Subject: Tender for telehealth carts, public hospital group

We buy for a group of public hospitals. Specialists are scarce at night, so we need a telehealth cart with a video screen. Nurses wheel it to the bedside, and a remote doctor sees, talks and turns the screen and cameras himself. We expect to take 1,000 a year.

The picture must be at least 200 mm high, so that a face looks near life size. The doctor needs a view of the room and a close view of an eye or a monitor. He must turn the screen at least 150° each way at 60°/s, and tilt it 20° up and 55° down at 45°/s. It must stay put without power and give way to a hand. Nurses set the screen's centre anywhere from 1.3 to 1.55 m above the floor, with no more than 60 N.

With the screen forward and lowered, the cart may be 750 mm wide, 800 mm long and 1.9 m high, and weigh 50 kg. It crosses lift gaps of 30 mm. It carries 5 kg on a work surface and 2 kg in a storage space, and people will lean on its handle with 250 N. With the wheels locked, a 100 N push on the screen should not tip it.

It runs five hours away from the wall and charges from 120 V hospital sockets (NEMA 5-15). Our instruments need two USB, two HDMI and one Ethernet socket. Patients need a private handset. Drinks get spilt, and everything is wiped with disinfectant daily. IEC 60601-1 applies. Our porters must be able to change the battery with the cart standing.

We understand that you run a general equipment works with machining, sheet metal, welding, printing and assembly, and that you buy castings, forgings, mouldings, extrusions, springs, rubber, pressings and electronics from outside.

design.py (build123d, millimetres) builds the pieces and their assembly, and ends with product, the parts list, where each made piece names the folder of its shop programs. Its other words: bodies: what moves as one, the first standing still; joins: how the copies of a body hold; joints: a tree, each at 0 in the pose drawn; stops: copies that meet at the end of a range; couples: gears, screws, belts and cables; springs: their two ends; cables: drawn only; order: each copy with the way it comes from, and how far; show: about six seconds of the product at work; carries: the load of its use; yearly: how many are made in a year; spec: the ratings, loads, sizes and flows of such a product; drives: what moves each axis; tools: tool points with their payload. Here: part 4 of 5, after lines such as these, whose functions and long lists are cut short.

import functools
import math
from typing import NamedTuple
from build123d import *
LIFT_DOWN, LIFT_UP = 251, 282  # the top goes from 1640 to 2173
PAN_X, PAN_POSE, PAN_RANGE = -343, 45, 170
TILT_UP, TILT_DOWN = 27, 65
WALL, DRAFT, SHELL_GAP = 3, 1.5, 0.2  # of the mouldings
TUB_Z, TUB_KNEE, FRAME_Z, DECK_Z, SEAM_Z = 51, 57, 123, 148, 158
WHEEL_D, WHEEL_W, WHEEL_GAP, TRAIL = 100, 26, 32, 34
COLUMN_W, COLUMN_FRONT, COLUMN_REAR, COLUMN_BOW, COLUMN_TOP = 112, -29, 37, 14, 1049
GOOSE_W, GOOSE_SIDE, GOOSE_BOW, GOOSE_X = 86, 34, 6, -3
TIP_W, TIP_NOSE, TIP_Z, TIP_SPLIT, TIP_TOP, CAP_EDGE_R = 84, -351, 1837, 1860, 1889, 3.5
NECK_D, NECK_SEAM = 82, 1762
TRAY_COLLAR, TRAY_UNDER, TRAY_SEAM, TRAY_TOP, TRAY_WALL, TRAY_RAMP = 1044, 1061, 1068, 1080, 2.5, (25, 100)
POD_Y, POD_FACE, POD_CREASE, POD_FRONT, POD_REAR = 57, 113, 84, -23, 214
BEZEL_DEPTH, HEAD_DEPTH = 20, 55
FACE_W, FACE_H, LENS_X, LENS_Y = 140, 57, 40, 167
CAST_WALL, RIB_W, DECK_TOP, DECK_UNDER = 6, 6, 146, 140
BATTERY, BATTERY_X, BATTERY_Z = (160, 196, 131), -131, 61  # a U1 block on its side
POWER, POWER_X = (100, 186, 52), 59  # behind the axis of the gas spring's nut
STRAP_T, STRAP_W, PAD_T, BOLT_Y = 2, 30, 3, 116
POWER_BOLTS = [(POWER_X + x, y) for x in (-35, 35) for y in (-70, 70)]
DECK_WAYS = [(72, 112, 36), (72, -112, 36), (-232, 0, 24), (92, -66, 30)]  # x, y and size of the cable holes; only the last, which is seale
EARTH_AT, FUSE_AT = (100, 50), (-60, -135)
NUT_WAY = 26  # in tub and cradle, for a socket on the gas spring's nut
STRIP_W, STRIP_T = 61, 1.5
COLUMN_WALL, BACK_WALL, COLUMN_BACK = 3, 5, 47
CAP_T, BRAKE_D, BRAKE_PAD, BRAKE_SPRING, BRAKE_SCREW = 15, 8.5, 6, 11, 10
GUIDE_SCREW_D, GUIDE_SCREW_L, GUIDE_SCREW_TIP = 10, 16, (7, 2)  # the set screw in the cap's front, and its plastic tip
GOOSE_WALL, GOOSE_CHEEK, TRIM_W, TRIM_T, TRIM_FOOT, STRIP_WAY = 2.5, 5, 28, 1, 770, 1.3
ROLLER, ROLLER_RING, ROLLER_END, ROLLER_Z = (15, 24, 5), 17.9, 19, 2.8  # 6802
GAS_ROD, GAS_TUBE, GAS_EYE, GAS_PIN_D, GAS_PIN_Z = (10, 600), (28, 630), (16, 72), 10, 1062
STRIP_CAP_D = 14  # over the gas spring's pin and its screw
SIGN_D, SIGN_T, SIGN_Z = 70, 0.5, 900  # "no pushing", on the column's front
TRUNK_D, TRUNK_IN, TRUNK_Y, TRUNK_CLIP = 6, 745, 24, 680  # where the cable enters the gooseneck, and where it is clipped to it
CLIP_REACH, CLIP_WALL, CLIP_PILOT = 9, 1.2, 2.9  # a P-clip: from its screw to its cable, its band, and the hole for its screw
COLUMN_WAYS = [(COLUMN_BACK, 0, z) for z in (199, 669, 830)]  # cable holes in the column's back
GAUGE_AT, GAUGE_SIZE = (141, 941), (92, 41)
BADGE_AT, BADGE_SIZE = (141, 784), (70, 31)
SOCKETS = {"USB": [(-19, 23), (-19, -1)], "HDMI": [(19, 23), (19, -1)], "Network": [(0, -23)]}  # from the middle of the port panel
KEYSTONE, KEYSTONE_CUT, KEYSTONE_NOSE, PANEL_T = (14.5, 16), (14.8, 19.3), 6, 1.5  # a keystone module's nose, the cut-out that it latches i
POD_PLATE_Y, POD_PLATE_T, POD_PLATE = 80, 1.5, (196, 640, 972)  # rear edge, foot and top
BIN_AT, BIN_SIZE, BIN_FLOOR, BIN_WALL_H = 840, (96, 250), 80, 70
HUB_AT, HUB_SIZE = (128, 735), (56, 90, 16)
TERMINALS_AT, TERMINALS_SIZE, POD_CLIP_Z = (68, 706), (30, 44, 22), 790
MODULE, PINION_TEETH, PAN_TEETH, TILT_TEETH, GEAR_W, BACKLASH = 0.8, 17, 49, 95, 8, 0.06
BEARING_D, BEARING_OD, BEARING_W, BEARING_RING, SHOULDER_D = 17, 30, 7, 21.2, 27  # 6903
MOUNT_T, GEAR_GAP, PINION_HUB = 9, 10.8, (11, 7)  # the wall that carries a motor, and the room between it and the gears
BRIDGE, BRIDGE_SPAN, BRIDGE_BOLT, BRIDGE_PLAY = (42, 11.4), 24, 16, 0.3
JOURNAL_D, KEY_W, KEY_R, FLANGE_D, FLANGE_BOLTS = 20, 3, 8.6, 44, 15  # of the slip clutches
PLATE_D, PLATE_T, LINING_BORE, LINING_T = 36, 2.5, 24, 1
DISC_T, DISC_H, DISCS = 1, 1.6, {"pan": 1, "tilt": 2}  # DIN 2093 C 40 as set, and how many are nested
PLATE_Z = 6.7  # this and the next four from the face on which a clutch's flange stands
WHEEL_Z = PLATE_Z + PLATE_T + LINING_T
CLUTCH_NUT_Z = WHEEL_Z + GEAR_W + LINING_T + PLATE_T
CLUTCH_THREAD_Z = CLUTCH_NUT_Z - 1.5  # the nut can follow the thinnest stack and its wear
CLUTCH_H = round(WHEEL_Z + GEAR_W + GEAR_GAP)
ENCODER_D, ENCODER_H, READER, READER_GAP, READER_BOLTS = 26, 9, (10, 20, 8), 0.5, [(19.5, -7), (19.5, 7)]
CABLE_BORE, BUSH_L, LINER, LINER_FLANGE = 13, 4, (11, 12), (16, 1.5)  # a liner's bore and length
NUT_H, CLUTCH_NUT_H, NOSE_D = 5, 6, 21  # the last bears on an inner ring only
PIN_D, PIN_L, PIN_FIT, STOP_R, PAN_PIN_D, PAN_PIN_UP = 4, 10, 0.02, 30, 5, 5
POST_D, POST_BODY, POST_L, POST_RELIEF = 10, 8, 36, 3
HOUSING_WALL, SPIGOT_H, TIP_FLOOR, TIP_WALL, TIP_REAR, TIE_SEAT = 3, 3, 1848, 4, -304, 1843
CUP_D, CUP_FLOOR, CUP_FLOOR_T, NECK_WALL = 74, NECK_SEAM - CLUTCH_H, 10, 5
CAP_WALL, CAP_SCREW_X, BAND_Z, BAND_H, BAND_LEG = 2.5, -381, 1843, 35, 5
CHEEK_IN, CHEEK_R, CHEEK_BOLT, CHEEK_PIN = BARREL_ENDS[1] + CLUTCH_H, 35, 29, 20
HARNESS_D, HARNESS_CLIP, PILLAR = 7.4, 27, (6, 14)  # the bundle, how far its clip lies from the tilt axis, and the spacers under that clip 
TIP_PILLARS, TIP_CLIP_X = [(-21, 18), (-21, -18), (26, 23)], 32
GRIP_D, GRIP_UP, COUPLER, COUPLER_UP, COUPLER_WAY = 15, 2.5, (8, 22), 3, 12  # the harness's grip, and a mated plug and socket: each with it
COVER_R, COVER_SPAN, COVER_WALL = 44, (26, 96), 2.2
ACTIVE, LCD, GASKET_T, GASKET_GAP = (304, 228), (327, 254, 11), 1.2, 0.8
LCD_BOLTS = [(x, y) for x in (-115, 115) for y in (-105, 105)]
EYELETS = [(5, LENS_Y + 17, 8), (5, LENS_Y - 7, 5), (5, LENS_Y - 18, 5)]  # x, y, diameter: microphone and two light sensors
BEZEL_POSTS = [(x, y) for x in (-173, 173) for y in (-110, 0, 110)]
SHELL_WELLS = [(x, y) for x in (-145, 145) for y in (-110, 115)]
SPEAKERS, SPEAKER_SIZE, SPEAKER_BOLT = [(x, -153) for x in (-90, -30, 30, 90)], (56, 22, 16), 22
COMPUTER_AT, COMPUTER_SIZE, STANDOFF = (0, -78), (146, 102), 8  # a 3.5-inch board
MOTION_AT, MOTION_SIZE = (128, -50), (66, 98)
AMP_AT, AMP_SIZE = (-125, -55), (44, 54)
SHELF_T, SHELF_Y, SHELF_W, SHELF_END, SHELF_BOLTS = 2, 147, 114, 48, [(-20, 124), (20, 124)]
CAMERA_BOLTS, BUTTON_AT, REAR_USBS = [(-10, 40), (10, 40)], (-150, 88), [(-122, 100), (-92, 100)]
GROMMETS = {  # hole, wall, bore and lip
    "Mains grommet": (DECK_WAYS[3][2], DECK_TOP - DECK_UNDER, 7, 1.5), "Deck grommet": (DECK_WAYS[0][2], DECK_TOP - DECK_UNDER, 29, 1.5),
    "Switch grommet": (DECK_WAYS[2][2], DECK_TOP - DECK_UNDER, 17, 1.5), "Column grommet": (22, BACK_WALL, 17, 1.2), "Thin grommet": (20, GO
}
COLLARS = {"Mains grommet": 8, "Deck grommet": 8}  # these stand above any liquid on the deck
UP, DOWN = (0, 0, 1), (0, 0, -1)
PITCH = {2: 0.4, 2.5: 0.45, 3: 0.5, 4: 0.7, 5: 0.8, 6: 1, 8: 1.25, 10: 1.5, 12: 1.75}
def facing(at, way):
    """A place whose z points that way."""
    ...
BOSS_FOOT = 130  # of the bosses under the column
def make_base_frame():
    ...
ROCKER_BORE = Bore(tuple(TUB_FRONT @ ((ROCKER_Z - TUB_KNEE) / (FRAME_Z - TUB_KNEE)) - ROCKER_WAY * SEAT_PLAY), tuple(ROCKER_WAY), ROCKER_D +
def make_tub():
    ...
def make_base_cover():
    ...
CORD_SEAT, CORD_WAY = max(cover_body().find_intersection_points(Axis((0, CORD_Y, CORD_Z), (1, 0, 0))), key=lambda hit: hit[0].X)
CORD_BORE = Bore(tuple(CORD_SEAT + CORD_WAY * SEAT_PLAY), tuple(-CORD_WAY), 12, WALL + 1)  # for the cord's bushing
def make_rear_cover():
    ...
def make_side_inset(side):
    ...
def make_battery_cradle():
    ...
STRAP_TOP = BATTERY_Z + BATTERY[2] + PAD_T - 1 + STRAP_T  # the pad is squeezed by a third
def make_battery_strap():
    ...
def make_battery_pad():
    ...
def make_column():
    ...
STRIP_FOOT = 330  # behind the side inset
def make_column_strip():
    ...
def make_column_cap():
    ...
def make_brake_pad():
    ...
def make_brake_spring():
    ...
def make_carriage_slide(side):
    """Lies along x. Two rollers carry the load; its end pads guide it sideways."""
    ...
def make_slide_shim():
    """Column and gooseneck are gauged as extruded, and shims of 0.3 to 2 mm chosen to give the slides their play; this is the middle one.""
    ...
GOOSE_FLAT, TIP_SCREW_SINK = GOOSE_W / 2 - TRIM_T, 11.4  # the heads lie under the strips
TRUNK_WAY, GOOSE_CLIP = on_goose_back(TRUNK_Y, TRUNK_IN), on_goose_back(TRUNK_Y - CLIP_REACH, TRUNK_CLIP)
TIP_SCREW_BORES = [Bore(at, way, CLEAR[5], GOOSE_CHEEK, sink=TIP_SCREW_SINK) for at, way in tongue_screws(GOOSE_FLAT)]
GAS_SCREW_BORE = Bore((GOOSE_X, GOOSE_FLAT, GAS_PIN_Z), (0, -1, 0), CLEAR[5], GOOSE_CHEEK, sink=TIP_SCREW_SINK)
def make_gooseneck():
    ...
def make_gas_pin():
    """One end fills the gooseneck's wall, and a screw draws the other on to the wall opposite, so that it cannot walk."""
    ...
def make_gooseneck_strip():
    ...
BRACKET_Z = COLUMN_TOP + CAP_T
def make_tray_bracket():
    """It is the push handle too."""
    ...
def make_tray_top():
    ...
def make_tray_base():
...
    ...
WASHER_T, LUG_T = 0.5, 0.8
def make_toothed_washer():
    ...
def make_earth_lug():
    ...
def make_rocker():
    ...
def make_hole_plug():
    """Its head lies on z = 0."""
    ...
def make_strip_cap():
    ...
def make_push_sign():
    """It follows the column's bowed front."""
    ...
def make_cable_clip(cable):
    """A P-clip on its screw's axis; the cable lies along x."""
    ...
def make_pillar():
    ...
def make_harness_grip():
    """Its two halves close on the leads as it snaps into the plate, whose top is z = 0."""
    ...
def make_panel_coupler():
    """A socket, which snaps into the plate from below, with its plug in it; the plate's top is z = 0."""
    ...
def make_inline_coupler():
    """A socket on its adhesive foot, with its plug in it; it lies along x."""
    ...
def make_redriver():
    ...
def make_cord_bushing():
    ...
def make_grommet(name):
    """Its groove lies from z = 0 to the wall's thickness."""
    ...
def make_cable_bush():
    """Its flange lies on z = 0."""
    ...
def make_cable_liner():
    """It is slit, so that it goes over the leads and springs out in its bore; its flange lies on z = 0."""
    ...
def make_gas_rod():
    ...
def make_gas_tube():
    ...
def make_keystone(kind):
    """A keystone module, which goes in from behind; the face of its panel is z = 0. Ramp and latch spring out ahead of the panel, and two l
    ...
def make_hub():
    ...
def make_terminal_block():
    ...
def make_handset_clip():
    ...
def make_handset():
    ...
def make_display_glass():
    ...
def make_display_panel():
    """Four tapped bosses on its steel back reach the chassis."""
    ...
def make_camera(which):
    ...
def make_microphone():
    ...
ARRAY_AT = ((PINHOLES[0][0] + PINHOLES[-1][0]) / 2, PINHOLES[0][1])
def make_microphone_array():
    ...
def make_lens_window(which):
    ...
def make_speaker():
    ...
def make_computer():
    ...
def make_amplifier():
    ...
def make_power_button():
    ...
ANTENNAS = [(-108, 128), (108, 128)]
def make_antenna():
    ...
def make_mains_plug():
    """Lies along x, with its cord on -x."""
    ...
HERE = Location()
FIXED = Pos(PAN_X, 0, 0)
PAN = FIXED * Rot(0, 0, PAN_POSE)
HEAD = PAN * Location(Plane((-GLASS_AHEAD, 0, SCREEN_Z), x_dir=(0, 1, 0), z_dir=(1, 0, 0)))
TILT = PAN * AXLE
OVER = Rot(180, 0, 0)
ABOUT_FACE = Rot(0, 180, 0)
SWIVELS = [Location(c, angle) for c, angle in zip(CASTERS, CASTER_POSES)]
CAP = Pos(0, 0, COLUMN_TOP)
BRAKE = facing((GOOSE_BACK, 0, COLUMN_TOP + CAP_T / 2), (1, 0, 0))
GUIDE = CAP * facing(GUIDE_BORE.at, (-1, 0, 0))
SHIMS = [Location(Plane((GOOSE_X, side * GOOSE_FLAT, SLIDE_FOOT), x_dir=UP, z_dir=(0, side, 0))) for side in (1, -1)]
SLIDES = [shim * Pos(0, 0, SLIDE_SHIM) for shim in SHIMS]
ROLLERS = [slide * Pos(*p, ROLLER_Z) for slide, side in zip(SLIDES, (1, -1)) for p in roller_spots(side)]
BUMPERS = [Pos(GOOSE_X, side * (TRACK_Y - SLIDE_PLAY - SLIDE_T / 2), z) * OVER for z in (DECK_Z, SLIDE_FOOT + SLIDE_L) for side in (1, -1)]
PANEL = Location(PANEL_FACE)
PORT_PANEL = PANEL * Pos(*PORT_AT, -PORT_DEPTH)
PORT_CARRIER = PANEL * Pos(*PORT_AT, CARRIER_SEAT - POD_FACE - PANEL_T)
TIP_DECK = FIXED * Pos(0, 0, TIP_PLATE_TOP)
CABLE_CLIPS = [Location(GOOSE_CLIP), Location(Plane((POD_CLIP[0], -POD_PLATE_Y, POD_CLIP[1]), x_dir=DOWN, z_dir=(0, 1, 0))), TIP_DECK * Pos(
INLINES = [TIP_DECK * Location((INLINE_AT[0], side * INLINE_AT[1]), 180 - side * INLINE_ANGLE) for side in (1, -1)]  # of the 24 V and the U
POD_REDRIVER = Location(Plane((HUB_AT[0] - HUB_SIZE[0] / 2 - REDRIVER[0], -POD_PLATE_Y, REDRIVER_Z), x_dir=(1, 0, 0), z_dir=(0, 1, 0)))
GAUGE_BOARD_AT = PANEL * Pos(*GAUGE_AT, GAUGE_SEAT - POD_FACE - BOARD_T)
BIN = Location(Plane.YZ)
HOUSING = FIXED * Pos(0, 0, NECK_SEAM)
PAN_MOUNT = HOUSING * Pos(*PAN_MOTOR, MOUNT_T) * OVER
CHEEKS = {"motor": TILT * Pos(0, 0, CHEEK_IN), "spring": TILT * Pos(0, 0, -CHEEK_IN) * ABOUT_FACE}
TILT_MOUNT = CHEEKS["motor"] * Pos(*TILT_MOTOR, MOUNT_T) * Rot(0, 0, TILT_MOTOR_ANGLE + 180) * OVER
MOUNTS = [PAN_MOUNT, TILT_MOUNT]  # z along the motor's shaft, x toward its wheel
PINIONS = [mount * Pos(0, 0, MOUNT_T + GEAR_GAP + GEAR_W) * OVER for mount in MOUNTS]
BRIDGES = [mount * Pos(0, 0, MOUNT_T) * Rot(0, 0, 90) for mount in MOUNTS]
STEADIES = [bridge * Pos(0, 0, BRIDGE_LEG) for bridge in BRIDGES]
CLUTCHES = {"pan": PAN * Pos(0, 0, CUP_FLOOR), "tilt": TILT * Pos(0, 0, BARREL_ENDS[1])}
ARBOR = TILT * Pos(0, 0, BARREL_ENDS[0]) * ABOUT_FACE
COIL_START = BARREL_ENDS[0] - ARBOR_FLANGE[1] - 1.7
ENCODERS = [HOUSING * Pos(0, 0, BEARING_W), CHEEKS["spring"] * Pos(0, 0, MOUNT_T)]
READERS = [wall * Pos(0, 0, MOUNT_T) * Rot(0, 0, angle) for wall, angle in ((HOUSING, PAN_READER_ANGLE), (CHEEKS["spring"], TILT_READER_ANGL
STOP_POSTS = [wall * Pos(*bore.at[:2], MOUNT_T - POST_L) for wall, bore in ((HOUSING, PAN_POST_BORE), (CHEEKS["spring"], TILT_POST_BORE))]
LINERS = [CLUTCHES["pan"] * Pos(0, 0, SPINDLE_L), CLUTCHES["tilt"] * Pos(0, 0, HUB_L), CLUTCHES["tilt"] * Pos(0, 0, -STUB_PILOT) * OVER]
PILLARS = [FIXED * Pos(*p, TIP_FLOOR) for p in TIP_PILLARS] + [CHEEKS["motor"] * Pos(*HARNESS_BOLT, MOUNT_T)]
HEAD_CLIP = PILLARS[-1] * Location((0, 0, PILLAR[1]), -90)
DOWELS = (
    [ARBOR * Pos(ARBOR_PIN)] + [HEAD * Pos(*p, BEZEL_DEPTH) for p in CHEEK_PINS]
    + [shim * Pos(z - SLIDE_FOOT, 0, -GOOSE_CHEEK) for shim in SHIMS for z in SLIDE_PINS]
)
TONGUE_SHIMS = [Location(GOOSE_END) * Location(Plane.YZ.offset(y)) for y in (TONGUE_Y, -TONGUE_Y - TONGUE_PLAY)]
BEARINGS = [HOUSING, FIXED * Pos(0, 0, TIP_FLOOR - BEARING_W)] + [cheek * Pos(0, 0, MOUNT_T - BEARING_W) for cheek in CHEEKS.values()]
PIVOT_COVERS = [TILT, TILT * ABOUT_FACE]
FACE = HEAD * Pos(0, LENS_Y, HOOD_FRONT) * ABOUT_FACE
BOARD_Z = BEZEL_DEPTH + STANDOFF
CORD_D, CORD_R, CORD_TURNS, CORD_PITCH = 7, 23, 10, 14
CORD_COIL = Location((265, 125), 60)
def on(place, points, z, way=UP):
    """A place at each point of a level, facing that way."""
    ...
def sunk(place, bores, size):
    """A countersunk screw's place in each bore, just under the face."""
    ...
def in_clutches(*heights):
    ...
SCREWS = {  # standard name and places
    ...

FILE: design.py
    "Clip screw": ("TAPPING 3.5x9.5", [clip * Pos(0, 0, 2 * CLIP_WALL) for clip in CABLE_CLIPS]),
    "Gas pin screw": ("ISO10642 M5x16", sunk(HERE, [GAS_SCREW_BORE], 5)),
    "Arm tip screw": ("ISO10642 M5x16", sunk(HERE, TIP_SCREW_BORES, 5)),
    "Tie screw": ("ISO4762 M4x80", on(FIXED, TIES, TIE_SEAT)),
    "Tip cap screw": ("ISO4762 M3x8", on(HERE, [(CAP_SCREW_X, 0)], TIP_FLOOR + CAP_WALL)),
    "Motor screw": ("ISO4762 M2x12", [p for mount in MOUNTS for p in on(mount, MOTOR_SCREWS, MOUNT_T)]),
    "Pinion screw": ("ISO4026 M4x4", [pinion * facing((-SHAFT_FLAT - 4, 0, PINION_BORE.at[2]), (-1, 0, 0)) for pinion in PINIONS]),
    "Bridge screw": ("ISO4762 M3x16", [p for mount in MOUNTS for p in on(mount, [(0, -BRIDGE_BOLT), (0, BRIDGE_BOLT)], 0, DOWN)]),
    "Reader screw": ("ISO4762 M2.5x14", [p for reader in READERS for p in on(reader, READER_BOLTS, READER[2])]),
    "Spindle screw": ("ISO10642 M3x12", sunk(CLUTCHES["pan"], SPINDLE_BORES, 3)),
    "Barrel screw": ("ISO10642 M3x12", sunk(CLUTCHES["tilt"], TILT_HUB_BORES, 3) + sunk(ARBOR, ARBOR_BORES, 3)),
    "Spring anchor": ("ISO4762 M4x8", on(CHEEKS["spring"], [ANCHOR], 0, DOWN)),
    "Pillar screw": ("ISO7380 M3x20", on(TIP_DECK, TIP_PILLARS, 0) + [HEAD_CLIP * Pos(0, 0, 2 * CLIP_WALL)]),
    "Pivot cover screw": ("ISO7380 M3x8", [cover * facing((0, CHEEK_R + COVER_WALL, CHEEK_IN + MOUNT_T / 2), (0, 1, 0)) for cover in PIVOT_COVERS]),
    "Cheek screw": ("ISO7380 M4x10", on(HEAD, CHEEK_BOLTS, BEZEL_DEPTH, DOWN)),
    "Chassis screw": ("TAPPING 3.5x13", on(HEAD, BEZEL_POSTS, CHASSIS_BACK)),
    "Display screw": ("ISO7380 M4x8", on(HEAD, LCD_BOLTS, CHASSIS_BACK)),
    "Shell screw": ("ISO7380 M4x8", on(HEAD, SHELL_WELLS, CHASSIS_BACK + WALL)),
    "Shelf screw": ("ISO7380 M4x8", on(HEAD, SHELF_BOLTS, CHASSIS_BACK + SHELF_T)),
    "Camera screw": ("ISO7380 M2.5x6", [HEAD * facing((x, SHELF_Y - SHELF_T, z), (0, -1, 0)) for x, z in SHELF_HOLES]),
    "Speaker screw": ("ISO7380 M2.5x6", on(HEAD, SPEAKER_BOLTS, CHASSIS_BACK)),
    "Board screw": ("ISO7380 M3x6", on(HEAD, BOARD_POSTS, BOARD_Z + BOARD_T)),
}


def screws(name):
    size, places = SCREWS[name]
    return [place * make_screw(size) for place in places]


def copies(piece, places):
    return [place * piece for place in places]


if __name__ == "__main__":
    assembly = Compound(children=[
        HERE * make_base_frame(),  # Base frame-1
        *copies(make_caster_stem(), SWIVELS),  # Caster stem
        *copies(make_caster_body(), SWIVELS),  # Caster body
        *copies(make_caster_wheels(), [s * Pos(TRAIL, 0, WHEEL_D / 2) for s in SWIVELS]),  # Caster wheels
        HERE * make_battery_cradle(),  # Battery cradle-1
        Pos(BATTERY_X, 0, BATTERY_Z) * make_battery(),  # Battery-1
        Pos(BATTERY_X, 0, STRAP_TOP - STRAP_T - PAD_T) * make_battery_pad(),  # Battery pad-1
        Pos(BATTERY_X, 0, 0) * make_battery_strap(),  # Battery strap-1
        Pos(POWER_X, 0, BATTERY_Z) * make_power_unit(),  # Power unit-1
        Pos(*FUSE_AT, DECK_TOP) * make_fuse_holder(),  # Battery fuse-1
        Pos(*EARTH_AT, DECK_TOP) * make_toothed_washer(),  # Earth washer-1
        Pos(*EARTH_AT, DECK_TOP + WASHER_T) * Rot(0, 0, -75) * make_earth_lug(),  # Earth lug-1
        *copies(make_grommet("Deck grommet"), [Pos(x, y, DECK_UNDER) for x, y, _ in DECK_WAYS[:2]]),  # Deck grommet
        Pos(*DECK_WAYS[2][:2], DECK_UNDER) * make_grommet("Switch grommet"),  # Switch grommet-1
        Pos(*DECK_WAYS[3][:2], DECK_UNDER) * make_grommet("Mains grommet"),  # Mains grommet-1
        *copies(make_grommet("Column grommet"), [facing((x - BACK_WALL, y, z), (1, 0, 0)) for x, y, z in COLUMN_WAYS]),  # Column grommet
        *copies(make_grommet("Thin grommet"), [Location(TRUNK_WAY.offset(-GOOSE_WALL)), HEAD * Pos(*LCD_WAY, BEZEL_DEPTH)]),  # Thin grommet
        HERE * make_tub(),  # Tub-1
        facing(ROCKER_BORE.at, -Vector(ROCKER_BORE.along)) * make_rocker(),  # Battery switch-1

        Pos(GOOSE_X, 0, TUB_Z) * make_hole_plug(),  # Hole plug-1
        HERE * make_base_cover(),  # Base cover-1
        HERE * make_rear_cover(),  # Rear cover-1
        facing(CORD_BORE.at, CORD_WAY) * make_cord_bushing(),  # Cord bushing-1
        CORD_COIL * Pos(CORD_TURNS * CORD_PITCH + 110, 0, 0) * make_mains_plug(),  # Mains plug-1
        HERE * make_side_inset(-1),  # Left inset-1
        HERE * make_side_inset(1),  # Right inset-1
        HERE * make_column(),  # Column-1
        *copies(make_column_strip(), [Pos((COLUMN_FRONT + COLUMN_REAR) / 2, side * (COLUMN_W - STRIP_T) / 2, STRIP_FOOT) for side in (1, -1)]),  # Column strip
        CAP * make_column_cap(),  # Column cap-1
        HERE * make_push_sign(),  # Push sign-1
        *copies(make_bumper(), BUMPERS[:2]),  # Bumper
        BRAKE * make_brake_pad(),  # Brake pad-1
        BRAKE * Pos(0, 0, BRAKE_PAD) * make_brake_spring(),  # Brake spring-1
        GUIDE * make_guide_screw(),  # Guide screw-1
        Pos(GOOSE_X, 0, 0) * make_gas_rod(),  # Gas spring rod-1
        Pos(GOOSE_X, 0, BOSS_FOOT) * OVER * make_stud_nut(),  # Gas spring nut-1
        Pos(0, 0, BRACKET_Z) * make_tray_bracket(),  # Tray bracket-1
        HERE * make_tray_base(),  # Tray base-1
        HERE * make_tray_top(),  # Tray top-1
        Pos(0, 0, TRAY_TOP) * make_tray_mat(),  # Tray mat-1
        HERE * make_pod_panel_side(),  # Pod panel side-1
        HERE * make_pod_plain_side(),  # Pod plain side-1
        HERE * make_pod_bracket(-1),  # Left pod bracket-1
        HERE * make_pod_bracket(1),  # Right pod bracket-1
        HERE * make_pod_back(),  # Pod back-1
        BIN * Pos(0, BIN_AT, BIN_WALL_X) * make_bin_wall(),  # Bin wall-1
        BIN * Pos(0, HOOK_Z, BIN_FLOOR) * make_handset_clip(),  # Handset clip-1
        BIN * Pos(0, HOOK_Z - 5, BIN_FLOOR + 10) * make_handset(),  # Handset-1
        GAUGE_BOARD_AT * make_gauge_board(),  # Gauge board-1
        PANEL * Pos(*GAUGE_AT, -1) * make_gauge_panel(),  # Gauge panel-1
        PORT_PANEL * make_port_panel(),  # Port panel-1
        PANEL * Pos(*GAUGE_AT, -1 - GUIDE_WEB) * make_light_guide(),  # Light guide-1
        PORT_CARRIER * make_port_carrier(),  # Port carrier-1
        *copies(make_keystone("USB"), on(PORT_CARRIER, SOCKETS["USB"], PANEL_T) + [HEAD * port for port in REAR_PORTS] + [JACK]),  # USB port
        *copies(make_keystone("HDMI"), on(PORT_CARRIER, SOCKETS["HDMI"], PANEL_T)),  # HDMI port
        *copies(make_keystone("Network"), on(PORT_CARRIER, SOCKETS["Network"], PANEL_T)),  # Network port
        PANEL * Pos(*BADGE_AT, -1) * make_nameplate(),  # Nameplate-1
        PANEL * Pos(*HUB_AT, POD_PLATE_Y - POD_FACE) * ABOUT_FACE * make_hub(),  # Hub-1
        PANEL * Pos(*TERMINALS_AT, POD_PLATE_Y - POD_FACE) * ABOUT_FACE * make_terminal_block(),  # Terminal block-1
        *copies(make_cable_clip(TRUNK_D), CABLE_CLIPS),  # Cable clip
        *copies(make_redriver(), [POD_REDRIVER, INLINES[1]]),  # USB redriver
        HERE * make_gooseneck(),  # Gooseneck-1
        *copies(make_gooseneck_strip(), [Location(Plane.XZ.offset(y)) for y in (GOOSE_FLAT, -GOOSE_W / 2)]),  # Gooseneck strip
        *copies(make_strip_cap(), [facing((GOOSE_X, side * GOOSE_FLAT, GAS_PIN_Z), (0, side, 0)) for side in (-1, 1)]),  # Strip cap
        *copies(make_slide_shim(), SHIMS),  # Slide shim
        SLIDES[0] * make_carriage_slide(1),  # Right slide-1
        SLIDES[1] * make_carriage_slide(-1),  # Left slide-1
        *copies(make_slide_bumper(), BUMPERS[2:]),  # Slide bumper
        *copies(make_bearing_ring("roller", False), ROLLERS),  # Roller outer
        *copies(make_bearing_ring("roller", True), ROLLERS),  # Roller inner
        Pos(GOOSE_X, 0, 0) * make_gas_tube(),  # Gas spring tube-1
        facing((GOOSE_X, GOOSE_FLAT - GOOSE_CHEEK, GAS_PIN_Z), (0, -1, 0)) * make_gas_pin(),  # Gas spring pin-1
        HERE * make_arm_tip(),  # Arm tip-1
        *copies(make_tongue_shim(), TONGUE_SHIMS),  # Tongue shim
        *copies(make_pillar(), PILLARS),  # Pillar
        FIXED * Pos(0, 0, TIP_PLATE_Z) * make_tip_plate(),  # Tip plate-1
        TIP_DECK * make_harness_grip(),  # Harness grip-1
        INLINES[0] * make_inline_coupler(),  # Supply connector-1
        TIP_DECK * Pos(LEAD_WAYS[0]) * make_panel_coupler(),  # Motor connector-1
        TIP_DECK * Location(LEAD_WAYS[1], 90) * make_panel_coupler(),  # Encoder connector-1
        HERE * make_tip_cap(),  # Tip cap-1
        Pos(TIP_NOSE, 0, BAND_Z) * make_tip_band(),  # Tip band-1
        HOUSING * make_pan_housing(),  # Pan housing-1
        PAN_MOUNT * make_gearmotor(False),  # Gearmotor-1
        PAN_MOUNT * make_gearmotor_shaft(),  # Gearmotor shaft-1
        TILT_MOUNT * make_gearmotor(True),  # Brake gearmotor-1
        TILT_MOUNT * make_gearmotor_shaft(),  # Brake gearmotor shaft-1
        *copies(make_pinion(), PINIONS),  # Pinion
        *copies(make_pinion_bridge(), BRIDGES),  # Pinion bridge
        *copies(make_bearing_ring("steady", False), STEADIES),  # Pinion bearing outer
        *copies(make_bearing_ring("steady", True), STEADIES),  # Pinion bearing inner
        *copies(make_bearing_ring("axis", False), BEARINGS),  # Bearing outer
        *copies(make_bearing_ring("axis", True), BEARINGS),  # Bearing inner
        *copies(make_encoder_ring(), ENCODERS),  # Encoder ring
        *copies(make_encoder_reader(), READERS),  # Encoder reader
        *copies(make_stop_post(), STOP_POSTS),  # Stop post
        CLUTCHES["pan"] * make_pan_spindle(),  # Pan spindle-1
        CLUTCHES["tilt"] * make_tilt_hub(),  # Tilt hub-1
        *copies(make_disc_spring(), [CLUTCHES[axis] * Pos(0, 0, FLANGE_T[axis] + k * DISC_T) for axis in DISCS for k in range(DISCS[axis])]),  # Disc spring
        *copies(make_clutch_plate(), in_clutches(PLATE_Z, CLUTCH_NUT_Z - PLATE_T)),  # Clutch plate
        *copies(make_clutch_washer(), in_clutches(WHEEL_Z - LINING_T, WHEEL_Z + GEAR_W)),  # Clutch washer
        *copies(make_locknut(JOURNAL_D), in_clutches(CLUTCH_NUT_Z)),  # Clutch nut
        FIXED * Pos(0, 0, CUP_FLOOR + WHEEL_Z) * make_pan_gear(),  # Pan gear-1
        CLUTCHES["tilt"] * Pos(0, 0, WHEEL_Z) * make_tilt_gear(),  # Tilt gear-1
        ENCODERS[0] * Pos(0, 0, ENCODER_H) * make_pan_spacer(),  # Pan spacer-1
        *copies(make_locknut(BEARING_D), [PAN * Pos(0, 0, TIP_FLOOR), CHEEKS["motor"] * Pos(0, 0, MOUNT_T), ENCODERS[1] * Pos(0, 0, ENCODER_H)]),  # Locknut
        PAN * make_neck(),  # Neck-1
        PAN * Pos(0, 0, CUP_FLOOR - NECK_SEAT.counter[1]) * make_cable_bush(),  # Cable bush-1
        PAN * Pos(*NECK_PIN, CUP_FLOOR + PAN_PIN_UP - 14) * make_dowel(PAN_PIN_D, 14),  # Pan stop pin-1
        *copies(make_dowel(PIN_D, PIN_L), DOWELS),  # Dowel
        *copies(make_cable_liner(), LINERS),  # Cable liner
        HEAD_CLIP * make_cable_clip(HARNESS_D),  # Harness clip-1
        ARBOR * make_spring_arbor(),  # Spring arbor-1
        TILT * Pos(0, 0, COIL_START) * OVER * make_balance_spring(),  # Balance spring-1
        CLUTCHES["tilt"] * Pos(0, 0, WHEEL_Z + GEAR_W) * make_friction_washer(),  # Friction washer-1
        CHEEKS["motor"] * make_cheek("motor"),  # Motor cheek-1
        CHEEKS["spring"] * make_cheek("spring"),  # Spring cheek-1
        *copies(make_pivot_cover(), PIVOT_COVERS),  # Pivot cover
        HEAD * Pos(0, 0, BEZEL_DEPTH) * make_head_chassis(),  # Head chassis-1
        *copies(make_standoff(), on(HEAD, BOARD_POSTS, BEZEL_DEPTH)),  # Standoff
        *copies(make_clinch_nut(), on(HEAD, SHELL_WELLS + SHELF_BOLTS, BEZEL_DEPTH, DOWN)),  # Clinch nut
        HEAD * make_bezel(),  # Bezel-1
        HEAD * Pos(0, 0, LEDGE_Z - GASKET_T) * make_display_gasket(),  # Display gasket-1
        HEAD * make_display_glass(),  # Display glass-1
        HEAD * make_display_panel(),  # Display panel-1
        HEAD * Pos(0, 0, WALL) * make_grille_cloth(),  # Grille cloth-1
        *copies(make_speaker(), on(HEAD, SPEAKERS, BEZEL_DEPTH - SPEAKER_SIZE[2])),  # Speaker
        FACE * make_camera_face(),  # Camera face-1
        FACE * Pos(LENS_X, 0, 1) * make_lens_ring("zoom"),  # Zoom ring-1
        FACE * Pos(-LENS_X, 0, 1) * make_lens_ring("wide"),  # Wide ring-1
        FACE * Pos(LENS_X, 0, 1 + window_seat("zoom")) * make_lens_window("zoom"),  # Zoom window-1
        FACE * Pos(-LENS_X, 0, 1 + window_seat("wide")) * make_lens_window("wide"),  # Wide window-1
        HEAD * make_camera_shelf(),  # Camera shelf-1
        HEAD * Pos(-LENS_X, LENS_Y) * make_camera("zoom"),  # Zoom camera-1
        HEAD * Pos(LENS_X, LENS_Y) * make_camera("wide"),  # Wide camera-1
        HEAD * Pos(EYELETS[0][0], LENS_Y) * make_microphone(),  # Microphone-1
        HEAD * Pos(*ARRAY_AT, WALL) * make_microphone_array(),  # Microphone array-1
        HEAD * Pos(*COMPUTER_AT, BOARD_Z) * make_computer(),  # Computer-1
        HEAD * Pos(*MOTION_AT, BOARD_Z) * make_motion_board(),  # Motion board-1
        HEAD * Pos(*AMP_AT, BOARD_Z) * make_amplifier(),  # Amplifier-1
        HEAD * make_rear_shell(1),  # Upper shell-1
        HEAD * make_rear_shell(-1),  # Lower shell-1
        HEAD * Pos(*BUTTON_AT, HEAD_DEPTH) * make_power_button(),  # Power button-1
        *copies(make_antenna(), on(HEAD, ANTENNAS, HEAD_DEPTH - WALL - 1)),  # Antenna
        *screws("Column foot screw"),  # Column foot screw
        *screws("Column cap screw"),  # Column cap screw
        *screws("Cradle screw"),  # Cradle screw
        *screws("Strap screw"),  # Strap screw
        *screws("Power unit screw"),  # Power unit screw
        *screws("Deck screw"),  # Deck screw
        *screws("Cover screw"),  # Cover screw
        *screws("Tub screw"),  # Tub screw
        *screws("Brake screw"),  # Brake screw
        *screws("Slide screw"),  # Slide screw
        *screws("Tray screw"),  # Tray screw
        *screws("Pod shell screw"),  # Pod shell screw
        *screws("Pod bracket screw"),  # Pod bracket screw
        *screws("Pod back screw"),  # Pod back screw
        *screws("Gauge screw"),  # Gauge screw
        *screws("Hub screw"),  # Hub screw
        *screws("Terminal screw"),  # Terminal screw
        *screws("Carrier screw"),  # Carrier screw
        *screws("Clip screw"),  # Clip screw
        *screws("Gas pin screw"),  # Gas pin screw
        *screws("Arm tip screw"),  # Arm tip screw
        *screws("Tie screw"),  # Tie screw
        *screws("Tip cap screw"),  # Tip cap screw
        *screws("Motor screw"),  # Motor screw
        *screws("Pinion screw"),  # Pinion screw
        *screws("Bridge screw"),  # Bridge screw
        *screws("Reader screw"),  # Reader screw
        *screws("Spindle screw"),  # Spindle screw
        *screws("Barrel screw"),  # Barrel screw
        *screws("Spring anchor"),  # Spring anchor
        *screws("Pillar screw"),  # Pillar screw
        *screws("Pivot cover screw"),  # Pivot cover screw
        *screws("Cheek screw"),  # Cheek screw
        *screws("Chassis screw"),  # Chassis screw
        *screws("Display screw"),  # Display screw
        *screws("Shell screw"),  # Shell screw
        *screws("Shelf screw"),  # Shelf screw
        *screws("Camera screw"),  # Camera screw
        *screws("Speaker screw"),  # Speaker screw
        *screws("Board screw"),  # Board screw
    ])


# ================================================================ the product
WHITE, GREY, DARK, BLACK = "#ecebf3", "#8a888c", "#6e6c71", "#17171a"
SHELL = "PC-ABS V0"
MADE = {  # material and finish
    "Base frame": ("aluminium A356", f"{GREY} paint"), "Battery cradle": ("steel DC01", "zinc steel"), "Battery strap": ("steel DC01", "zinc steel"),
    "Battery pad": ("foam", "black rubber"), "Tub": (SHELL, f"{GREY} plastic"), "Base cover": (SHELL, f"{WHITE} plastic"), "Rear cover": (SHELL, f"{WHITE} plastic"),
    "Left inset": (SHELL, f"{DARK} plastic"), "Right inset": (SHELL, f"{DARK} plastic"),
    "Column": ("aluminium 6063-T6", f"{WHITE} paint"), "Column strip": ("PVC", f"{DARK} plastic"), "Column cap": ("aluminium 6061-T6", "aluminium"),
    "Brake pad": ("acetal (POM)", "white plastic"), "Brake spring": ("stainless steel 304", "stainless steel"),
    "Right slide": ("acetal (POM)", "white plastic"), "Left slide": ("acetal (POM)", "white plastic"),
    "Gooseneck": ("aluminium 6063-T6", f"{WHITE} paint"), "Gooseneck strip": ("aluminium 5052-H32", f"{DARK} paint"),
    "Tray bracket": ("aluminium 5052-H32", "aluminium"), "Tray base": (SHELL, f"{GREY} plastic"), "Tray top": (SHELL, f"{WHITE} plastic"), "Tray mat": ("PC", f"{GREY} plastic"),
    "Pod panel side": (SHELL, f"{GREY} plastic"), "Pod plain side": (SHELL, f"{GREY} plastic"), "Pod back": (SHELL, "#a9a8ad plastic"), "Bin wall": ("ABS", "#a9a8ad plastic"),
    "Left pod bracket": ("steel DC01", "zinc steel"), "Right pod bracket": ("steel DC01", "zinc steel"),
    "Gauge board": ("FR4", "green plastic"), "Gauge panel": ("ABS", f"{BLACK} plastic"), "Port panel": ("aluminium 5052-H32", f"{BLACK} paint"), "Nameplate": ("PC", "#5c5a5e plastic"),
    "Arm tip": ("aluminium 6061-T6", f"{WHITE} paint"), "Tip cap": (SHELL, f"{WHITE} plastic"), "Tip band": ("stainless steel 304", "stainless steel"),
    "Pan housing": ("aluminium 6061-T6", f"{WHITE} paint"), "Pan spindle": ("steel C45", "blackened steel"), "Clutch washer": ("phenolic laminate", "#8a5a2b plastic"),
    "Pan gear": ("brass C360", "brass"), "Tilt gear": ("brass C360", "brass"), "Pinion": ("steel C45", "blackened steel"),
    "Neck": ("aluminium A356", f"{WHITE} paint"), "Tip plate": ("steel DC01", "zinc steel"),
    "Pan spacer": ("aluminium 6061-T6", "aluminium"), "Stop post": ("alloy steel 42CrMo4", "blackened steel"),
    "Spring arbor": ("aluminium 6061-T6", "aluminium"), "Balance spring": ("spring steel", "blackened steel"),
    "Friction washer": ("felt", "#b9a27a plastic"), "Motor cheek": ("aluminium 6061-T6", "aluminium"), "Spring cheek": ("aluminium 6061-T6", "aluminium"),
    "Pivot cover": (SHELL, f"{WHITE} plastic"), "Head chassis": ("aluminium 5052-H32", "aluminium"), "Camera shelf": ("aluminium 5052-H32", "aluminium"),
    "Bezel": (SHELL, f"{WHITE} plastic"), "Upper shell": (SHELL, f"{WHITE} plastic"), "Lower shell": (SHELL, f"{WHITE} plastic"),
    "Camera face": (SHELL, f"{BLACK} plastic"),
    "Display gasket": ("foam", "black rubber"), "Grille cloth": ("felt", "black rubber"),
    "Zoom ring": ("aluminium 6061-T6", "#1f5a58 paint"), "Wide ring": ("aluminium 6061-T6", "#1f5a58 paint"), "Motion board": ("FR4", "green plastic"),
    "Tilt hub": ("steel C45", "blackened steel"), "Clutch plate": ("steel C45", "blackened steel"), "Pinion bridge": ("aluminium 6061-T6", "aluminium"),
    "Gas spring pin": ("steel C45", "blackened steel"), "Slide shim": ("aluminium 5052-H32", "aluminium"), "Tongue shim": ("aluminium 5052-H32", "aluminium"),
    "Port carrier": ("steel DC01", "zinc steel"), "Light guide": ("PC", "clear"),
}


def thread(d, start, end, male=False, pitch=None):
    return {"male": male, "d": d, "pitch": pitch or PITCH[d], "from": list(start), "to": list(end)}


def bought(name, finish, material, grams, threads=()):
    return {"bought": name, "finish": finish, "material": material, "grams": grams, **({"threads": list(threads)} if threads else {})}


CASTER = "twin-wheel medical castor 100 mm with total lock, M12 stem, 100 kg"
GAS_SPRING = "gas spring 10/28 with a 72 mm eye, stroke 560 mm, 115 N extended and 138 N compressed, +-5%"
GEARMOTOR = "DC servo gearmotor 22 mm 24 V 14 W, high-torque planetary gearbox 84:1 (2.4 N m, 3 at most) with ball bearings and a 4 x 32 shaft, with encoder"
BRAKE_GEARMOTOR = f"{GEARMOTOR} and spring-applied holding brake 0.1 N m, 24 V 0.1 A"
motor_threads = [thread(2, (*p, 0), (*p, -4.5)) for p in MOTOR_SCREWS]
DISPLAY = "15-inch LCD 1024 x 768, 500 cd/m2, with bonded touch glass and four M4 bosses, 12 V 12 W"
shelf_threads = lambda points: [thread(2.5, (x, SHELF_Y - LENS_Y, z), (x, SHELF_Y - LENS_Y + 6, z)) for x, z in points]
BOUGHT = {
    "Caster stem": bought(CASTER, "zinc steel", "steel", 140, [thread(12, (0, 0, FRAME_Z), (0, 0, FRAME_Z + STEM_L), True)]),
    "Caster body": bought(CASTER, "#232127 plastic", "PA6", 230),
    "Caster wheels": bought(CASTER, "#2b292f plastic", "PA6", 330),
    "Battery": bought("sealed AGM lead-acid battery U1, 12 V 35 Ah, with terminal boots and lifting loops", "dark grey plastic", "ABS", 10800),
    "Power unit": bought("medical 12 V charger and DC supply, 100-240 V in with both lines fused, 24 V 150 W out with 6.3 A fuse, remote-off input, 5 V serial status port, USB battery port (HID), fan-cooled", "aluminium", "aluminium", 1500,
                         [thread(4, (x - POWER_X, y, 0), (x - POWER_X, y, 7)) for x, y in POWER_BOLTS]),
    "Battery fuse": bought("blade fuse holder with 15 A fuse", "black plastic", "PA6", 15),
    "Earth lug": bought("ring terminal M4", "brass", "brass", 1),
    "Earth washer": bought("toothed lock washer DIN 6798 A 4.3", "zinc steel", "spring steel", 0.11),
    "Battery switch": bought("snap-in round rocker switch 20 mm, two poles, 16 A", f"{GREY} plastic", "PA6", 7),
    "Cable clip": bought(f"nylon P-clip for a {TRUNK_D} mm cable", "black plastic", "PA6", 0.6),
    "Harness clip": bought("nylon P-clip for a 7 mm bundle", "black plastic", "PA6", 0.7),
    "Harness grip": bought(f"split snap-in strain relief bushing for a 7 mm bundle, {GRIP_D} mm hole", "black plastic", "PA6", 1.5),
    "Cable liner": bought(f"slit flanged nylon bush {LINER[0]} x {CABLE_BORE} x {LINER[1]}", "white plastic", "PA6", 0.7),
    "Pillar": bought(f"round spacer for M3, {PILLAR[0]} x {PILLAR[1]}", "aluminium", "aluminium", 0.7),
    "Supply connector": bought("keyed latching round plug and socket 8 mm, 2 poles 8 A, in line, on a self-adhesive foot", "black plastic", "PA6", 3),
    "Motor connector": bought("keyed latching round plug and snap-in panel socket 8 mm, 6 poles 2 A", "black plastic", "PA6", 3),
    "Encoder connector": bought("keyed latching round plug and snap-in panel socket 8 mm, 3 poles 2 A", "black plastic", "PA6", 3),
    "USB redriver": bought("in-line USB 3 redriver with 12 dB equaliser, two type C sockets, bus-powered 0.3 W, self-adhesive", "black plastic", "ABS", 3),
    "Hole plug": bought(f"snap-in blanking plug for a {NUT_WAY} mm hole", f"{GREY} plastic", "PA6", 2),
    "Strip cap": bought(f"self-adhesive screw cover cap {STRIP_CAP_D} x {TRIM_T}", f"{DARK} plastic", "PVC", 0.2),
    "Push sign": bought(f"self-adhesive laminated sign 'no pushing', ISO 7010-P017, {SIGN_D} mm", "#b3261e plastic", "PVC", 2.7),
    "Cord bushing": bought("snap-in strain relief bushing for 7 mm cord, 12 mm hole", "black plastic", "PA6", 3),
    **{name: bought(f"rubber grommet for a {hole} mm hole in a {wall} mm wall, {bore} mm bore" + ", with a raised collar" * (name in COLLARS), "black rubber", "rubber", round(wall * (hole**2 - bore**2) / 700, 1))
       for name, (hole, wall, bore, _) in GROMMETS.items()},
    "Cable bush": bought(f"flanged nylon bush {CABLE_BORE} x {NECK_SEAT.d} x {2 * BUSH_L}", "white plastic", "PA6", 1),
    "Mains plug": bought("hospital-grade mains plug NEMA 5-15 with earth, moulded on a coiled cord 3 x 1 mm2", "#9c9ca2 plastic", "PVC", 60),
    "Bumper": {"bought": "FOOT 8x3"},
    "Slide bumper": bought("push-in rubber bumper 8 x 3 for a 3 mm hole", "black rubber", "rubber", 0.2),
    "Gas spring rod": bought(GAS_SPRING, "chrome", "steel", 370, [thread(8, (0, 0, DECK_Z), (0, 0, BOSS_FOOT - 12), True)]),
    "Gas spring tube": bought(GAS_SPRING, "black paint", "steel", 810),
    "Guide screw": bought(f"self-locking set screw M{GUIDE_SCREW_D} x {GUIDE_SCREW_L} with a nylon patch and an acetal tip", "blackened steel", "steel", 7,
                          [thread(GUIDE_SCREW_D, (0, 0, 0), (0, 0, GUIDE_SCREW_TIP[1] - GUIDE_SCREW_L), True)]),
    "Gas spring nut": {"bought": "ISO7040 M8"},
    "Handset clip": bought("self-adhesive spring clip for a handset", "black plastic", "ABS", 25),
    "Handset": bought("USB privacy handset with a coiled cord", "black plastic", "ABS", 150),
    "USB port": bought("keystone socket USB 3 type A on a moulded lead that leaves sideways", "#3a3a40 plastic", "ABS", 8),
    "HDMI port": bought("keystone socket HDMI on a moulded lead", "#3a3a40 plastic", "ABS", 8),
    "Network port": bought("keystone socket RJ45 on a moulded lead", "#3a3a40 plastic", "ABS", 8),
    "Hub": bought("embedded USB 3 dock with Ethernet, HDMI output and capture, 9 to 36 V 6 W", "black paint", "aluminium", 130,
                  [thread(3, (0, z - HUB_AT[1], 0), (0, z - HUB_AT[1], 6)) for _, z in HUB_BOLTS]),
    "Terminal block": bought("covered terminal block 10 A with a branch fused at 1 A", "grey plastic", "PA6", 30,
                             [thread(3, (0, z - TERMINALS_AT[1], 0), (0, z - TERMINALS_AT[1], 6)) for _, z in TERMINAL_BOLTS]),
    "Gearmotor": bought(GEARMOTOR, "black paint", "steel", 125, motor_threads),
    "Gearmotor shaft": bought(GEARMOTOR, "stainless steel", "steel", 4),
    "Brake gearmotor": bought(BRAKE_GEARMOTOR, "black paint", "steel", 160, motor_threads),
    "Brake gearmotor shaft": bought(BRAKE_GEARMOTOR, "stainless steel", "steel", 4),
    "Bearing outer": {"bought": "BEARING 6903"},
    "Bearing inner": {"bought": "BEARING 6903"},
    "Roller outer": {"bought": "BEARING 6802"},
    "Roller inner": {"bought": "BEARING 6802"},
    "Pinion bearing outer": {"bought": "BEARING 684"},
    "Pinion bearing inner": {"bought": "BEARING 684"},
    "Encoder ring": bought(f"magnetic ring for an absolute encoder, {BEARING_D} x {ENCODER_D} x {ENCODER_H}", "dark grey plastic", "stainless steel", 16),
    "Encoder reader": bought("read head of an absolute magnetic encoder, 12 bits, PWM output, 5 V 0.1 W", "black plastic", "PA6", 4),
    "Pan stop pin": bought(f"hardened dowel pin ISO 8734 {PAN_PIN_D} x 14", "steel", "bearing steel 100Cr6", 2.2),
    "Dowel": {"bought": f"ISO2338 {PIN_D}x{PIN_L}"},
    "Clutch nut": bought("bearing locknut KM4, M20 x 1, self-locking", "zinc steel", "steel", 19, [thread(JOURNAL_D, (0, 0, 0), (0, 0, CLUTCH_NUT_H), pitch=1)]),
    "Disc spring": bought("disc spring DIN 2093 C 40, 40 x 20.4 x 1, 2.3 high when free", "blackened steel", "spring steel", 7),
    "Locknut": bought("bearing locknut KM3, M17 x 1, self-locking", "zinc steel", "steel", 13, [thread(BEARING_D, (0, 0, 0), (0, 0, NUT_H), pitch=1)]),
    "Standoff": {"bought": f"STANDOFF M3x{STANDOFF}"},
    "Clinch nut": {"bought": "CLINCH M4"},
    "Display glass": bought(DISPLAY, "#08080a plastic", "glass", 130),
    "Display panel": bought(DISPLAY, "#33423f plastic", "glass", 1350, [thread(4, (*p, BEZEL_DEPTH), (*p, BEZEL_DEPTH - 7)) for p in LCD_BOLTS]),
    "Speaker": bought("boxed speaker 56 x 22, 4 ohm 5 W", "black plastic", "ABS", 28,
                      [thread(2.5, (x, 0, SPEAKER_SIZE[2]), (x, 0, SPEAKER_SIZE[2] - 6)) for x in (SPEAKER_BOLT, -SPEAKER_BOLT)]),
    "Zoom window": bought("coated glass window 52 x 1.1", "#0b1214 plastic", "glass", 6),
    "Wide window": bought("coated glass window 39 x 1.1", "#0b1214 plastic", "glass", 3),
    "Zoom camera": bought("zoom block camera 1080p, 12 V 3 W", "black paint", "aluminium", 140, shelf_threads(CAMERA_BOLTS)),
    "Wide camera": bought("wide-angle camera module 1080p, 5 V 1.5 W", "black paint", "aluminium", 70, shelf_threads(CAMERA_BOLTS)),
    "Microphone": bought("hypercardioid microphone in shock mount", "black plastic", "ABS", 20, shelf_threads([(0, CAMERA_BOLTS[0][1])])),
    "Microphone array": bought("self-adhesive strip of four MEMS microphones, USB", "#2f6b45 plastic", "FR4", 3),
    "Computer": bought("3.5-inch single-board computer with Wi-Fi, heat sink and fan, 9 to 36 V 25 W, with regulated 12 V panel output", "#2f6b45 plastic", "aluminium", 380),
    "Amplifier": bought("class D amplifier module, 24 V 20 W", "#24508c plastic", "FR4", 25),
    "Power button": bought("snap-in push button 16 mm", "stainless steel", "stainless steel", 10),
    "Antenna": bought("self-adhesive dual-band antenna", "black plastic", "FR4", 2),
}
pieces = {name: {"folder": name.lower().replace(" ", "_"), "material": material, "finish": finish} for name, (material, finish) in MADE.items()}

pieces |= BOUGHT | {name: {"bought": size} for name, (size, _) in SCREWS.items()}
pieces["Tray screw"] = bought("countersunk thread-forming screw for plastics 3.5 x 16", "zinc steel", "steel", 1, [thread(3.5, (0, 0, -1.65), (0, 0, -16), True, -1.3)])
for name, tip, journal_end in (("Pan spindle", SPINDLE_L, CLUTCH_H), ("Tilt hub", HUB_L, HUB_SHOULDER), ("Spring arbor", ARBOR_L, None)):
    pieces[name]["threads"] = [thread(BEARING_D, (0, 0, tip - NUT_THREAD), (0, 0, tip), True, 1)]
    if journal_end:
        pieces[name]["threads"].append(thread(JOURNAL_D, (0, 0, CLUTCH_THREAD_Z), (0, 0, journal_end), True, 1))
pieces["Stop post"]["threads"] = [thread(POST_D, *[(0, 0, z) for z in POST_THREAD], True)]
for name, bore in (("Pan housing", PAN_POST_BORE), ("Spring cheek", TILT_POST_BORE)):
    pieces[name]["threads"] = [thread(POST_D, *[(*bore.at[:2], z) for z in (0, MOUNT_T)])]


def named(name, *numbers):
    """The copies of a piece: those numbered, or all of a screw's."""
    return [f"{name}-{k}" for k in numbers or range(1, len(SCREWS[name][1]) + 1)]


def each(names, *numbers):
    """The same copies of several pieces, or all of several screws."""
    return [copy for name in names.split(", ") for copy in named(name, *numbers)]


def ones(names):
    return each(names, 1)


def point(place, *at):
    return [round(v, 3) for v in (place * Pos(*at)).position]


def way_of(place, *way):
    return [round(v, 6) for v in (place * Pos(*way)).position - place.position]


FOUR, SIX, TWELVE = range(1, 5), range(1, 7), range(1, 13)
DRIVE, DRIVE_SCREWS, GEARMOTORS = "Pinion bridge, Pinion bearing outer, Encoder reader, Stop post", "Motor screw, Bridge screw, Reader screw", {1: "Gearmotor", 2: "Brake gearmotor"}
bodies = {
    "frame": ["Base frame-1"],
    "lift": ones("Gooseneck, Right slide, Left slide, Thin grommet, Gas spring tube, Gas spring pin, Arm tip, Tip cap, Tip band, Pan housing, Gearmotor") + ones(DRIVE)
    + ones("Tip plate, Harness grip, Supply connector, Motor connector, Encoder connector") + ["USB redriver-2"] + each("Cable clip, Clip screw", 1, 3) + each("Pillar, Pillar screw", 1, 2, 3)
    + each("Gooseneck strip, Strip cap, Slide shim, Slide bumper, Tongue shim, Bearing outer", 1, 2) + each(DRIVE_SCREWS, 1, 2) + named("Roller inner", *FOUR) + named("Dowel", 6, 7, 8, 9)
    + each("Slide screw, Gas pin screw, Arm tip screw, Tip cap screw, Tie screw"),
    # Neither gear is keyed: each lies between two linings, and its nut is set by the torque at which it slips, whatever the stack's thickness.
    # One disc spring, squeezed 0.7, presses with 910 N, and pan slips at 5.1 N m; two give tilt 10.3 N m, which is 43 N at the chin. Either is 1.8 N m at the gearbox.
    "neck": ones("Neck, Cable bush, Pan stop pin, Dowel, Pan spindle, Pan gear, Pan spacer, Tilt hub, Tilt gear, Friction washer, Spring arbor, Balance spring")
    + each("Clutch nut, Encoder ring", 1, 2) + each("Disc spring, Locknut, Cable liner", 1, 2, 3) + each("Clutch plate, Clutch washer, Bearing inner", *FOUR)
    + each("Spindle screw, Barrel screw"),
    "head": ones("Head chassis, Motor cheek, Spring cheek, Bezel, Display gasket, Display glass, Display panel, Grille cloth, Camera face, Zoom ring, Wide ring, Zoom window, Wide window")
    + ones("Camera shelf, Zoom camera, Wide camera, Microphone, Microphone array, Computer, Motion board, Amplifier, Upper shell, Lower shell, Power button")
    + ones("Brake gearmotor, Spring anchor, Harness clip") + each("Pillar, Pillar screw", 4)
    + each(DRIVE, 2) + each(DRIVE_SCREWS, 3, 4) + ["Thin grommet-2"] + named("Dowel", 2, 3, 4, 5) + each("Bearing outer, USB port", 3, 4) + each("Pivot cover, Antenna", 1, 2)
    + named("Standoff", *TWELVE) + named("Clinch nut", *SIX) + named("Speaker", *FOUR)
    + each("Pivot cover screw, Cheek screw, Chassis screw, Display screw, Shell screw, Shelf screw, Camera screw, Speaker screw, Board screw"),
    **{f"roller {k}": [f"Roller outer-{k}"] for k in FOUR},
    **{f"{axis} rotor": ones(f"{GEARMOTORS[k]} shaft") + each("Pinion, Pinion screw, Pinion bearing inner", k) for k, axis in ((1, "pan"), (2, "tilt"))},
    **{f"caster {k}": [f"Caster body-{k}"] for k in FOUR},
    **{f"wheels {k}": [f"Caster wheels-{k}"] for k in FOUR},
}
joints = [
    # The gas spring balances the lift's 125 N, cables included, near mid stroke; the brake pad (11 to 17 N) and the spring's seal (12 N) hold it either way, and a hand moves it with about 40 N.
    {"name": "lift", "type": "slide", "on": "frame", "moves": "lift", "at": [GOOSE_X, 0, COLUMN_TOP], "axis": UP, "range": [-LIFT_DOWN, LIFT_UP], "holds_by": ["Brake pad-1", "Gooseneck-1"]},
    # Posts stop pan 1 degree and tilt 2 degrees beyond their ranges. Weight doesn't turn pan. In tilt the spring leaves up to 2.4 N m of the head's moment;
    # the motor's brake, which is on whenever the head rests or has no power, holds that up to the clutch's 10.3 N m.
    {"name": "pan", "type": "hinge", "on": "lift", "moves": "neck", "at": [PAN_X, 0, NECK_SEAM], "axis": UP, "range": [-PAN_RANGE - PAN_POSE, PAN_RANGE - PAN_POSE]},
    {"name": "tilt", "type": "hinge", "on": "neck", "moves": "head", "at": point(TILT, 0, 0, 0), "axis": way_of(TILT, *UP), "range": [-TILT_DOWN, TILT_UP]},
    {"name": "pan rotor", "type": "hinge", "on": "lift", "moves": "pan rotor", "at": point(PAN_MOUNT, 0, 0, 0), "axis": UP},
    {"name": "tilt rotor", "type": "hinge", "on": "head", "moves": "tilt rotor", "at": point(TILT_MOUNT, 0, 0, 0), "axis": way_of(TILT, *UP)},
    *[{"name": f"roller {k}", "type": "hinge", "on": "lift", "moves": f"roller {k}", "at": point(r, 0, 0, ROLLER[2] / 2), "axis": [0, 1, 0]} for k, r in enumerate(ROLLERS, 1)],
    *[{"name": f"swivel {k}", "type": "hinge", "on": "frame", "moves": f"caster {k}", "at": point(s, 0, 0, FRAME_Z), "axis": UP} for k, s in enumerate(SWIVELS, 1)],
    *[{"name": f"wheel {k}", "type": "hinge", "on": f"caster {k}", "moves": f"wheels {k}", "at": point(s, TRAIL, 0, WHEEL_D / 2), "axis": way_of(s, 0, 1, 0)} for k, s in enumerate(SWIVELS, 1)],
]


def joined(kind, pairs):
    """Joins, from lines of "piece: what is joined to it"; a name without a number is its first copy."""
    copy = lambda name: name if name[-1].isdigit() else f"{name}-1"
    return [[copy(other), copy(line.split(": ")[0]), kind] for line in pairs for other in line.split(": ")[1].split(", ")]


joins = (
    joined("glue", ["Battery strap: Battery pad", "Base cover: Left inset, Right inset", "Column: Column strip-1, Column strip-2, Push sign", "Base frame: Bumper-1, Bumper-2",
                    "Tray top: Tray mat", "Pod panel side: Gauge panel, Port panel, Nameplate", "Gauge panel: Light guide", "Pod back: Bin wall, Handset clip",
                    "Gooseneck: Gooseneck strip-1, Gooseneck strip-2, Strip cap-1, Strip cap-2", "Left pod bracket: USB redriver-1", "Tip plate: Supply connector, USB redriver-2",
                    "Arm tip: Tip band", "Tilt gear: Friction washer", "Spring cheek: Bearing outer-4",
                    "Bezel: Display gasket, Grille cloth, Camera face, Microphone array", "Camera face: Zoom ring, Wide ring", "Zoom ring: Zoom window", "Wide ring: Wide window",
                    "Upper shell: Antenna-1, Antenna-2", *[f"Clutch plate-{k}: Clutch washer-{k}" for k in FOUR],
                    *[f"{motor} shaft: Pinion bearing inner-{k}" for k, motor in GEARMOTORS.items()]])
    + joined("press", ["Gooseneck: Dowel-6, Dowel-7, Dowel-8, Dowel-9", "Right slide: Roller inner-1, Roller inner-2, Slide bumper-1", "Left slide: Roller inner-3, Roller inner-4, Slide bumper-2",
                       "Pan housing: Bearing outer-1", "Arm tip: Bearing outer-2", "Neck: Pan stop pin", "Spring arbor: Dowel-1",
                       "Spring cheek: Dowel-4, Dowel-5", "Motor cheek: Dowel-2, Dowel-3, Bearing outer-3", "Pan spindle: Cable liner-1", "Tilt hub: Cable liner-2, Cable liner-3",
                       *[f"Pinion bridge-{k}: Pinion bearing outer-{k}" for k in (1, 2)]])
    + joined("press", ["Head chassis: " + ", ".join(named("Standoff", *TWELVE) + named("Clinch nut", *SIX)), "Head chassis: Thin grommet-2", "Gooseneck: Thin grommet-1",
                       "Base frame: Deck grommet-1, Deck grommet-2, Switch grommet, Mains grommet", "Column: Column grommet-1, Column grommet-2, Column grommet-3"])
    + joined("snap", ["Tub: Battery switch, Hole plug", "Rear cover: Cord bushing", "Port carrier: USB port-1, USB port-2, HDMI port-1, HDMI port-2, Network port",
                      "Upper shell: Power button, USB port-3, USB port-4", "Pod back: USB port-5", "Tip plate: Harness grip, Motor connector, Encoder connector"])
    + joined("clamp", ["Handset clip: Handset"])
)


def put(names, way=None, travel=30):
    names = ones(names) if isinstance(names, str) else names
    return {"put": names, **({"from": list(way), "travel": travel} if way else {})}


def drive_in(name, *numbers):
    """A step that turns these screws in, along their axis."""
    size, places = SCREWS[name]
    return put(named(name, *numbers), way_of(places[numbers[0] - 1 if numbers else 0], *UP), float(size.split("x")[1]) + 2)


def group(name, *steps):
    return {"group": name, "steps": list(steps)}


def bearing(k):
    return put(each("Bearing outer, Bearing inner", k), way_of(BEARINGS[k - 1], *(DOWN if k == 1 else UP)), 20)


def motor_steps(k):
    ahead, behind, pair = way_of(MOUNTS[k - 1], *UP), way_of(MOUNTS[k - 1], *DOWN), (2 * k - 1, 2 * k)
    return [put(f"{GEARMOTORS[k]}, {GEARMOTORS[k]} shaft", behind, 100), drive_in("Motor screw", *pair), put(named("Pinion", k), ahead, 22), drive_in("Pinion screw", k),
            group(f"bridge {k}", put(named("Pinion bridge", k)), put(each("Pinion bearing outer, Pinion bearing inner", k), ahead, 6)),
            put([f"@bridge {k}"], ahead, 22), drive_in("Bridge screw", *pair)]


def clutch_steps(gear, k, discs, way, travel):
    """The nut is drawn up until the gear slips at its torque."""
    lined = lambda n, side: [group(f"plate {n}", put(named("Clutch plate", n)), put(named("Clutch washer", n), [side * v for v in way], 5)), put([f"@plate {n}"], way, travel)]
    return [*[put(named("Disc spring", n), way, travel) for n in discs], *lined(2 * k - 1, 1), put(gear, way, travel), *lined(2 * k, -1), put(named("Clutch nut", k), way, travel)]


def slide_steps(name, way, k):
    rollers = [put(each("Roller outer, Roller inner", n), way, 10) for n in (2 * k - 1, 2 * k)]
    return [put(named("Dowel", 2 * k + 4, 2 * k + 5), way, 12), put(named("Slide shim", k), way, 10), group(name.lower(), put(name), *rollers, put(named("Slide bumper", k), UP)),
            put([f"@{name.lower()}"], way, 10), drive_in("Slide screw", *range(3 * k - 2, 3 * k + 1))]


def down_the_gooseneck(name):
    return {"put": ones(name), "along": "Gooseneck-1"}


REAR, FRONT, LEFT, RIGHT = (1, 0, 0), (-1, 0, 0), (0, -1, 0), (0, 1, 0)  # the cart's own left and right
BEHIND, AHEAD, GEAR_SIDE, SPRING_SIDE = way_of(HEAD, *UP), way_of(HEAD, *DOWN), way_of(TILT, *UP), way_of(TILT, *DOWN)
